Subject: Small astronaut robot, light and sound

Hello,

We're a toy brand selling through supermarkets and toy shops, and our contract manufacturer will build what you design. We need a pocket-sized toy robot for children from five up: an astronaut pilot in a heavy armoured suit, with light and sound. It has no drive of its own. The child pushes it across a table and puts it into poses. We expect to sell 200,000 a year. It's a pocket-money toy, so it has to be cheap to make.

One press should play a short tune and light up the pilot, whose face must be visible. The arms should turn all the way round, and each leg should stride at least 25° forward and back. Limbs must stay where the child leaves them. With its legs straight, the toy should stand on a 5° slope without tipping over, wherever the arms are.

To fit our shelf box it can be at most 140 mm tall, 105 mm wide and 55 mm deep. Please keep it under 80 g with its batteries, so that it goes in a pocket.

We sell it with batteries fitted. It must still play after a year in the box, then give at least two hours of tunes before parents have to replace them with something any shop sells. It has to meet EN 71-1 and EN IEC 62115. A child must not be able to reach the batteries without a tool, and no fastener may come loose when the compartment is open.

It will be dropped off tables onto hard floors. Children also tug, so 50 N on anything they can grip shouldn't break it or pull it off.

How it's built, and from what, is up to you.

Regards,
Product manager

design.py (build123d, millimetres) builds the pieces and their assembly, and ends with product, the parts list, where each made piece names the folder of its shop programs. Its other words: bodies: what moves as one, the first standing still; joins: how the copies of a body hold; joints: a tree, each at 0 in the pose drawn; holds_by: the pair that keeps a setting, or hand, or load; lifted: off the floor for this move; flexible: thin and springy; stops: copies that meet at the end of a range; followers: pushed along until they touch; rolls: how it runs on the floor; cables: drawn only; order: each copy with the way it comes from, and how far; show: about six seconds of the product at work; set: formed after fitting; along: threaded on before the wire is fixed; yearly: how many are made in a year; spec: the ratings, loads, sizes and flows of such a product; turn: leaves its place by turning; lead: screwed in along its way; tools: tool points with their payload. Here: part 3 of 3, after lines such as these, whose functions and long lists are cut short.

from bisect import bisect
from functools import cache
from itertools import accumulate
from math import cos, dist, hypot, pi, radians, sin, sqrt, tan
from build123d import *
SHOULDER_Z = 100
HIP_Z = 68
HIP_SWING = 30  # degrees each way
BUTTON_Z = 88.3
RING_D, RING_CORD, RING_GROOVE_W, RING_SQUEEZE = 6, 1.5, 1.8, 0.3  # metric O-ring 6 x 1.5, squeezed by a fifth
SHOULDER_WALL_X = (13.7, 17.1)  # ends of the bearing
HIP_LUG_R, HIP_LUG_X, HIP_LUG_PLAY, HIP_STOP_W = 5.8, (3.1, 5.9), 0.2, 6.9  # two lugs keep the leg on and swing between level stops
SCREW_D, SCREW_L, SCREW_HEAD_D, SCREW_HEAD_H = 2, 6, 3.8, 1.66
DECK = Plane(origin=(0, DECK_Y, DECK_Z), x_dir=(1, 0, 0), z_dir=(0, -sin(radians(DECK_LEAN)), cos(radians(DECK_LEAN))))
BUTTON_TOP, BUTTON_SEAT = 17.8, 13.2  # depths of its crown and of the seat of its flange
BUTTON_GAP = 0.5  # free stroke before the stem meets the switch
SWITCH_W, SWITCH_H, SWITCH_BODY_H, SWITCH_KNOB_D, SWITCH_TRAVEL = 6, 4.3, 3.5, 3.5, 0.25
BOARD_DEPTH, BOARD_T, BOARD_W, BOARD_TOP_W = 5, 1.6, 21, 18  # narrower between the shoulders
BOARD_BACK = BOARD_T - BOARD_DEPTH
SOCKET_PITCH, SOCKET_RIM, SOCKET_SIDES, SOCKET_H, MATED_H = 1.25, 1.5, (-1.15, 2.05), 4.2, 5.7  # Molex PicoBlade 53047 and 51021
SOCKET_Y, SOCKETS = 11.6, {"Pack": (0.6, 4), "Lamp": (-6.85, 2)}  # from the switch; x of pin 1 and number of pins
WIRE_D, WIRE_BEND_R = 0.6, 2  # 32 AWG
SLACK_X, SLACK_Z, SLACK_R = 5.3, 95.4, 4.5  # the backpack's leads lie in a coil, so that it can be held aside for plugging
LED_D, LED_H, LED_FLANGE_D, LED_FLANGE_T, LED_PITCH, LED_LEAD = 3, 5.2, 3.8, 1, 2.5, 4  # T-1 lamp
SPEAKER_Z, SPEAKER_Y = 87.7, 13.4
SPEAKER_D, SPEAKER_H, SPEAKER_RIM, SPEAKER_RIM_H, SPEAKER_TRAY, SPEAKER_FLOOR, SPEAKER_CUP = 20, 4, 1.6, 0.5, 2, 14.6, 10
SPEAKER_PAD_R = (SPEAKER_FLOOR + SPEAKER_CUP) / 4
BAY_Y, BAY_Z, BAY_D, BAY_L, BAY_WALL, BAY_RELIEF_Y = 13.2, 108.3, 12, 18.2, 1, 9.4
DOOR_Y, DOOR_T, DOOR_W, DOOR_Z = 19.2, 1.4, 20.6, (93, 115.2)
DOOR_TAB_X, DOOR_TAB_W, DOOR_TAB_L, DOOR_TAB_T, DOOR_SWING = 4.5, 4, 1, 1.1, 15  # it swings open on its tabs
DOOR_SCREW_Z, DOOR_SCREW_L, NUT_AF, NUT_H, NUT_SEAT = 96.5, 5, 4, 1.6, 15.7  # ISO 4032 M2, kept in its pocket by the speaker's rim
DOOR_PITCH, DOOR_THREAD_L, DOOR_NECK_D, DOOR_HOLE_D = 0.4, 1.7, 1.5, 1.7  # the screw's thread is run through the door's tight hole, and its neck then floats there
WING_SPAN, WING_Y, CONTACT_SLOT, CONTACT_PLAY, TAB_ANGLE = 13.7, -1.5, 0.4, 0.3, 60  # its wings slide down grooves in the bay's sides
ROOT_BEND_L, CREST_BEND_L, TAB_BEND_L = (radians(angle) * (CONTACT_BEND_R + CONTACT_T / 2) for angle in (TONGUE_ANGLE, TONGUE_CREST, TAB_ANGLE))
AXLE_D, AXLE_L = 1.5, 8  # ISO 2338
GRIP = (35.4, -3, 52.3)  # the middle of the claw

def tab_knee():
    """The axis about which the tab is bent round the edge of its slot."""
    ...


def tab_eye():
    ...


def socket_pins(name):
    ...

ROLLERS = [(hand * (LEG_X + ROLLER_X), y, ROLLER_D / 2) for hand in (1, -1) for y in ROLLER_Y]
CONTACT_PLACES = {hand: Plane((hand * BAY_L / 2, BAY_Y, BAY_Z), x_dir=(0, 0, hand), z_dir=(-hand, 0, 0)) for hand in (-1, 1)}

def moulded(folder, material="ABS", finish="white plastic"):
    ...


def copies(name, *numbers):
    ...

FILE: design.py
def connector(name, count):
    """A header with its pins, and a plug with the contacts that are crimped to the leads."""
    header, plug = f"Molex PicoBlade 53047 header, {count} pins, 1 A", f"Molex PicoBlade 51021 plug, {count} crimp contacts, 1 A"
    nylon, metal = {"material": "PA6", "finish": "white plastic", "grams": 0.02 * count}, {"material": "phosphor bronze", "finish": "tin"}
    return {f"{name} socket": {"bought": header, **nylon}, f"{name} socket pin": {"bought": header, **metal, "grams": 0.0035},
            f"{name} plug": {"bought": plug, **nylon}, f"{name} plug contact": {"bought": plug, **metal, "grams": 0.005}}


def with_metal(name, housing, metal):
    return [f"{name} {housing}-1", *copies(f"{name} {housing} {metal}", *range(1, SOCKETS[name][1] + 1))]


def put(names, way, travel):
    return {"put": names, "from": list(way), "travel": travel}


def wire(colour, socket, pin, y, *points):
    """A lead from a pin of a plug. It runs straight back and bends into the plane at y; then come points with their directions."""
    start = [((socket_pins(socket)[pin], depth, BUTTON_Z + SOCKET_Y), BEHIND) for depth in (BOARD_BACK + MATED_H, y - WIRE_BEND_R)]
    return {"d": WIRE_D, "finish": f"{colour} plastic", "through": [["body", list(at), list(way)] for at, way in (*start, *points)]}


def lane(k):
    """The leads lie one behind the other."""
    return BOARD_BACK + MATED_H + WIRE_BEND_R + 0.2 + k * (WIRE_D + 0.2)


def pack_wire(colour, pin, *points):
    """A lead to the backpack, with one turn of slack behind the plug."""
    y = lane(pin)
    return wire(colour, "Pack", pin, y, ((socket_pins("Pack")[pin] - WIRE_BEND_R, y, BUTTON_Z + SOCKET_Y), (-1, 0, 0)), ((-SLACK_R, y, SLACK_Z), (0, 0, -1)),
                ((0, y, SLACK_Z - SLACK_R), (1, 0, 0)), ((SLACK_X, y, SLACK_Z), UPWARD), *points)


def lamp_wire(colour, pin, hand):
    """Up from the plug, across behind the lamp and forward to its lead."""
    start, end, y, top = socket_pins("Lamp")[pin], hand * (LED_PITCH / 2 + 0.2), lane(2 - pin), BUTTON_Z + SOCKET_Y + 2 * WIRE_BEND_R
    lead = DECK.from_local_coords((end, 0, -LED_FLANGE_T - LED_LEAD))
    low = lead + (DECK.y_dir - Vector(UPWARD)) * WIRE_BEND_R
    return wire(colour, "Lamp", pin, y, ((start, y, top - WIRE_BEND_R), UPWARD), ((start + WIRE_BEND_R, y, top), (1, 0, 0)), (low, AHEAD), (lead, DECK.z_dir))


def speaker_lead(hand):
    y, z = SPEAKER_Y - SPEAKER_TRAY - 1.3, SPEAKER_Z + SPEAKER_PAD_R
    return ((2.6 + hand / 2, y - 2.9 + hand / 2, z + 4.4), (-1, 0.4, 0)), ((hand, y - WIRE_BEND_R, z + WIRE_BEND_R), (0, 0, -1)), ((hand, y, z), BEHIND)


def cell_lead(hand):
    """To the eye of a contact's tab; the plus lead crosses over in front of the bay."""
    knee, (x, y) = tab_knee(), tab_eye()
    end = CONTACT_PLACES[hand].from_local_coords(knee.position + (Vector(x, y + TAB_BEND_L, -WIRE_D / 2) - knee.position).rotate(knee, TAB_ANGLE))
    y, z = lane(0), BAY_Z - 3
    crossing = (((SLACK_X, y, z - WIRE_BEND_R), UPWARD), ((SLACK_X - WIRE_BEND_R, y, z), (-1, 0, 0)), ((end.X + 3, y, z), (-1, 0, 0))) if hand < 0 else ()
    return *crossing, (end, UPWARD)


def leg_steps(name, hand, first):
    inward = (-hand, 0, 0)
    return {"group": f"{name.lower()} leg", "steps": [
        {"put": [f"{name} leg outer-1"]}, put(copies("Axle pin", first, first + 1), inward, 15), put(copies("Roller", first, first + 1), inward, 15),
        put([f"{name} leg inner-1"], inward, 15), put(copies("Leg screw", first, first + 1), inward, 15), put([RINGS[name][1]], inward, 6)]}


def arm_steps(name, hand):
    return {"group": f"{name.lower()} arm", "steps": [{"put": [f"{name} arm front-1"]}, put([f"{name} arm rear-1"], BEHIND, 15), put([RINGS[name][0]], (-hand, 0, 0), 6)]}


BEHIND, AHEAD, UPWARD = (0, 1, 0), (0, -1, 0), (0, 0, 1)
HANDS = (("Left", 1, 1), ("Right", -1, 3))  # name, side, first of its rollers, screws and rings
RINGS = {name: copies("Friction ring", k, k + 1) for name, _, k in HANDS}  # shoulder and hip
WHEELS = ("left toe", "left heel", "right toe", "right heel")
SWITCH = "tactile switch 6 x 6 x 4.3, surface mount, 1.6 N"
SPEAKER = "small loudspeaker 20 x 4, 100 ohm, 0.25 W"  # a coil that button cells can drive

product = {
    "name": "Toy robot",
    "yearly": 200000,
    "pieces": {
        "Torso front": moulded("torso_front"),
        "Torso rear": moulded("torso_rear"),
        "Backpack": moulded("backpack"),
        "Battery door": moulded("battery_door"),
        "Collar": moulded("collar"),
        "Dome": moulded("dome", "PC", "clear"),
        "Pilot head": moulded("pilot_head", finish="natural translucent white plastic"),  # unpigmented, so that the lamp glows through it
        "Chest button": moulded("chest_button", finish="#1f77b0 plastic"),
        **{f"{name} {part}": moulded(f"{name} {part}".lower().replace(" ", "_"), "PA6-GF30" if part == "leg inner" else "ABS")  # the hip pegs need the glass-filled nylon
           for name, _, _ in HANDS for part in ("arm front", "arm rear", "leg outer", "leg inner")},
        "Roller": moulded("roller", "acetal (POM)", "grey plastic"),
        "Cell contact": {"folder": "cell_contact", "material": "spring steel", "finish": "nickel", "flexible": True, "set": True},
        "Sound board": {"folder": "sound_board", "material": "FR4", "finish": "green"},
        "Axle pin": {"bought": f"ISO2338 {AXLE_D}x{AXLE_L}"},
        **{name: {"bought": f"TAPPING {SCREW_D}x{SCREW_L}"} for name in ("Leg screw", "Torso screw", "Backpack screw", "Board screw")},
        "Friction ring": {"bought": f"ORING {RING_D}x{RING_CORD}", "material": "rubber EPDM"},  # 70 Shore A, dry: about 40 N mm of friction
        "Door screw": {"bought": f"captive pan head screw M{SCREW_D} x {DOOR_SCREW_L} with a necked shank", "material": "zinc steel", "finish": "zinc steel", "grams": 0.2,
                       "threads": [{"male": True, "d": SCREW_D, "pitch": DOOR_PITCH, "from": [0, 0, DOOR_THREAD_L - DOOR_SCREW_L], "to": [0, 0, -DOOR_SCREW_L]}]},
        "Door nut": {"bought": f"ISO4032 M{SCREW_D}"},
        "LED": {"bought": f"LED {LED_D}", "finish": "clear"},  # red, 2 V
        **{name: entry for socket, (_, count) in SOCKETS.items() for name, entry in connector(socket, count).items()},
        "Cell": {"bought": "alkaline button cell LR44, 1.5 V, 0.12 Ah", "material": "steel", "finish": "nickel", "grams": 1.95},
        "Switch body": {"bought": SWITCH, "material": "pa6", "finish": "black plastic", "grams": 0.25},
        "Switch knob": {"bought": SWITCH, "material": "pom", "finish": "grey plastic", "grams": 0.025},
        "Sound chip": {"bought": "sound chip, bonded to the board under a drop of epoxy", "material": "epoxy", "finish": "black plastic", "grams": 0.06},
        "Speaker basket": {"bought": SPEAKER, "material": "zinc steel", "finish": "zinc steel", "grams": 2.4},
        "Speaker cone": {"bought": SPEAKER, "material": "polyester film", "finish": "black", "grams": 0.08, "flexible": True},
        "Speaker gasket": {"bought": SPEAKER, "material": "grey board", "finish": "grey", "grams": 0.04},
        "Speaker terminals": {"bought": SPEAKER, "material": "epoxy board with solder pads", "finish": "green", "grams": 0.01},
    },
    "bodies": {
        "body": ["Torso front-1"],
        **{f"{name.lower()} arm": [f"{name} arm front-1", f"{name} arm rear-1"] for name, _, _ in HANDS},
        **{f"{name.lower()} leg": [f"{name} leg outer-1", f"{name} leg inner-1", *copies("Axle pin", k, k + 1), *copies("Leg screw", k, k + 1)] for name, _, k in HANDS},
        **{f"{wheel} roller": [f"Roller-{k + 1}"] for k, wheel in enumerate(WHEELS)},
        "button": ["Chest button-1"],
        "switch knob": ["Switch knob-1"],
    },
    "joins": [
        *[[f"{name} arm front-1", f"{name} arm rear-1", "glue"] for name, _, _ in HANDS],
        ["Pilot head-1", "Collar-1", "glue"],
        ["Dome-1", "Collar-1", "snap"],
        ["LED-1", "Collar-1", "glue"],
        ["Speaker gasket-1", "Backpack-1", "glue"],
        ["Switch body-1", "Sound board-1", "solder"],
        ["Sound chip-1", "Sound board-1", "glue"],
        *[[pin, *held] for name in SOCKETS for pin in with_metal(name, "socket", "pin")[1:] for held in ((f"{name} socket-1", "press"), ("Sound board-1", "solder"))],
        *[[f"{name} plug-1", f"{name} socket-1", "press"] for name in SOCKETS],
        *[[contact, "Backpack-1", "stake"] for contact in copies("Cell contact", 1, 2)],  # the tab is bent over, not peened
    ],

    "joints": [
        *[{"name": f"{name.lower()} shoulder", "type": "hinge", "on": "body", "moves": f"{name.lower()} arm", "at": [hand * sum(SHOULDER_WALL_X) / 2, 0, SHOULDER_Z], "axis": [-1, 0, 0],
           "holds_by": [RINGS[name][0], f"{name} arm rear-1"]} for name, hand, _ in HANDS],
        *[{"name": f"{name.lower()} hip", "type": "hinge", "on": "body", "moves": f"{name.lower()} leg", "at": [hand * HIP_LUG_X[1], 0, HIP_Z], "axis": [-1, 0, 0],
           "range": [-HIP_SWING, HIP_SWING], "holds_by": [RINGS[name][1], f"{name} leg inner-1"], "lifted": True} for name, hand, _ in HANDS],  # a leg is set with the toy in the hand
        *[{"name": wheel, "type": "hinge", "on": f"{wheel.split()[0]} leg", "moves": f"{wheel} roller", "at": list(at), "axis": [1, 0, 0]} for wheel, at in zip(WHEELS, ROLLERS)],
        {"name": "button", "type": "slide", "on": "body", "moves": "button", "at": [0, -BUTTON_SEAT, BUTTON_Z], "axis": list(BEHIND), "range": [0, BUTTON_GAP + SWITCH_TRAVEL]},  # the switch returns it, but for its free stroke
        {"name": "switch", "type": "slide", "on": "body", "moves": "switch knob", "at": [0, -BOARD_DEPTH - SWITCH_H, BUTTON_Z], "axis": list(BEHIND), "range": [0, SWITCH_TRAVEL]},
    ],
    "stops": [
        *[{"joint": f"{name.lower()} hip", "at": at, "between": [f"{name} leg inner-1", shell]} for name, _, _ in HANDS for at, shell in ((HIP_SWING, "Torso rear-1"), (-HIP_SWING, "Torso front-1"))],
        {"joint": "button", "at": 0, "between": ["Chest button-1", "Torso front-1"]},
    ],
    "followers": [{"joint": "switch", "between": ["Switch knob-1", "Chest button-1"], "toward": -1}],
    "rolls": {"along": list(AHEAD), "wheels": [[wheel, f"Roller-{k + 1}"] for k, wheel in enumerate(WHEELS)]},  # pushed by hand; with its arms down it tips backward at about 11 degrees, but it rolls down any slope unless it is held
    "tools": [{"on": f"{name} arm front-1", "at": [hand * GRIP[0], GRIP[1], GRIP[2]], "payload_kg": 0.005} for name, hand, _ in HANDS],
    # One rail: 4.5 V from three LR44 cells of 3 to 9 ohm each; 45 mA at the peaks of a tune, 22 mA on average, 2 uA asleep. There is no motor, brake or stop button.
    # With the cells run down to 3.6 V and 27 ohm the chip still has 2.8 V and the lamp 3 mA.
    #   cells: the red and black leads run from the contacts' tabs to the pack plug, and Q1 guards against reversed cells
    #   start button: its switch is soldered to the board and pulls the chip's trigger input up
    #   speaker: across both of the chip's push-pull sound outputs, through the pack plug and the blue and green leads
    #   lamp: the chip's flash output, through R1, the lamp plug and the yellow and white leads
    "cables": [
        pack_wire("red", 0, *cell_lead(-1)), pack_wire("black", 1, *cell_lead(1)),
        pack_wire("blue", 2, *speaker_lead(-1)), pack_wire("green", 3, *speaker_lead(1)),
        lamp_wire("yellow", 0, 1), lamp_wire("white", 1, -1),
    ],
    "order": [
        *[leg_steps(*hand) for hand in HANDS],
        *[arm_steps(name, hand) for name, hand, _ in HANDS],
        {"group": "cockpit", "steps": [{"put": ["Collar-1"]}, put(["LED-1"], -DECK.z_dir, 12), put(["Pilot head-1"], DECK.z_dir, 12), put(["Dome-1"], DECK.z_dir, 20)]},
        {"group": "board", "steps": [{"put": ["Sound board-1"]}, put(["Switch body-1", "Switch knob-1"], AHEAD, 8), put(["Sound chip-1"], AHEAD, 8),
                                     *[put(with_metal(name, "socket", "pin"), BEHIND, 8) for name in SOCKETS]]},
        {"group": "backpack", "steps": [{"put": ["Backpack-1"]}, put(["Door nut-1"], AHEAD, 15), put(copies("Cell contact", 1, 2), BEHIND, 22),
                                        put([f"Speaker {part}-1" for part in ("basket", "cone", "gasket", "terminals")], AHEAD, 12)]},
        {"put": ["Torso front-1"]},
        put(["Chest button-1"], BEHIND, 25),
        put(["@board"], BEHIND, 20),
        put(copies("Board screw", 1, 2), BEHIND, 15),
        put(["@cockpit"], DECK.y_dir, 25),
        put(with_metal("Lamp", "plug", "contact"), BEHIND, 12),  # it hangs on the cockpit's leads
        *[put([f"@{name.lower()} {limb}"], BEHIND, 35) for limb in ("arm", "leg") for name, _, _ in HANDS],
        put(["Torso rear-1"], BEHIND, 25),
        put(copies("Torso screw", 1, 2, 3, 4), BEHIND, 20),
        put(with_metal("Pack", "plug", "contact"), BEHIND, 20),  # it hangs on the backpack's leads, and goes in through the rear shell's opening
        put(["@backpack"], BEHIND, 20),
        put(copies("Backpack screw", 1, 2), BEHIND, 20),
        *[put([cell], BEHIND, 20) for cell in copies("Cell", 1, 3, 2)],
        {"put": ["Battery door-1"], "turn": {"at": [0, DOOR_Y + DOOR_T - 0.3, DOOR_Z[1]], "axis": [1, 0, 0], "angle": DOOR_SWING}, "path": [[0, 0.4, -1.5], [0, 10, 0]]},
        {**put(["Door screw-1"], BEHIND, 10), "lead": DOOR_PITCH, "at": [0, DOOR_Y, DOOR_SCREW_Z]},  # it threads itself through the door, and from then on stays with it
    ],
    "show": [
        {"move": {"button": BUTTON_GAP + SWITCH_TRAVEL}, "seconds": 0.3},
        {"move": {"button": 0}, "light": True, "seconds": 0.3},
        {"move": {"left shoulder": 90, "right shoulder": -40, "roll": 40}, "seconds": 1.2},
        {"move": {"left shoulder": 360, "right shoulder": 360, "roll": 90}, "seconds": 2},
        {"move": {"left hip": HIP_SWING, "right shoulder": 420}, "seconds": 0.6},
        {"move": {"left hip": 0, "right shoulder": 360}, "seconds": 0.6},
        {"move": {"right hip": HIP_SWING, "left shoulder": 420}, "seconds": 0.6},
        {"move": {"right hip": 0, "left shoulder": 360}, "seconds": 0.6},
    ],
    "spec": {"size": [92, 49, 126], "grams": 73, "volts": 4.5, "watts": 0.2},
}
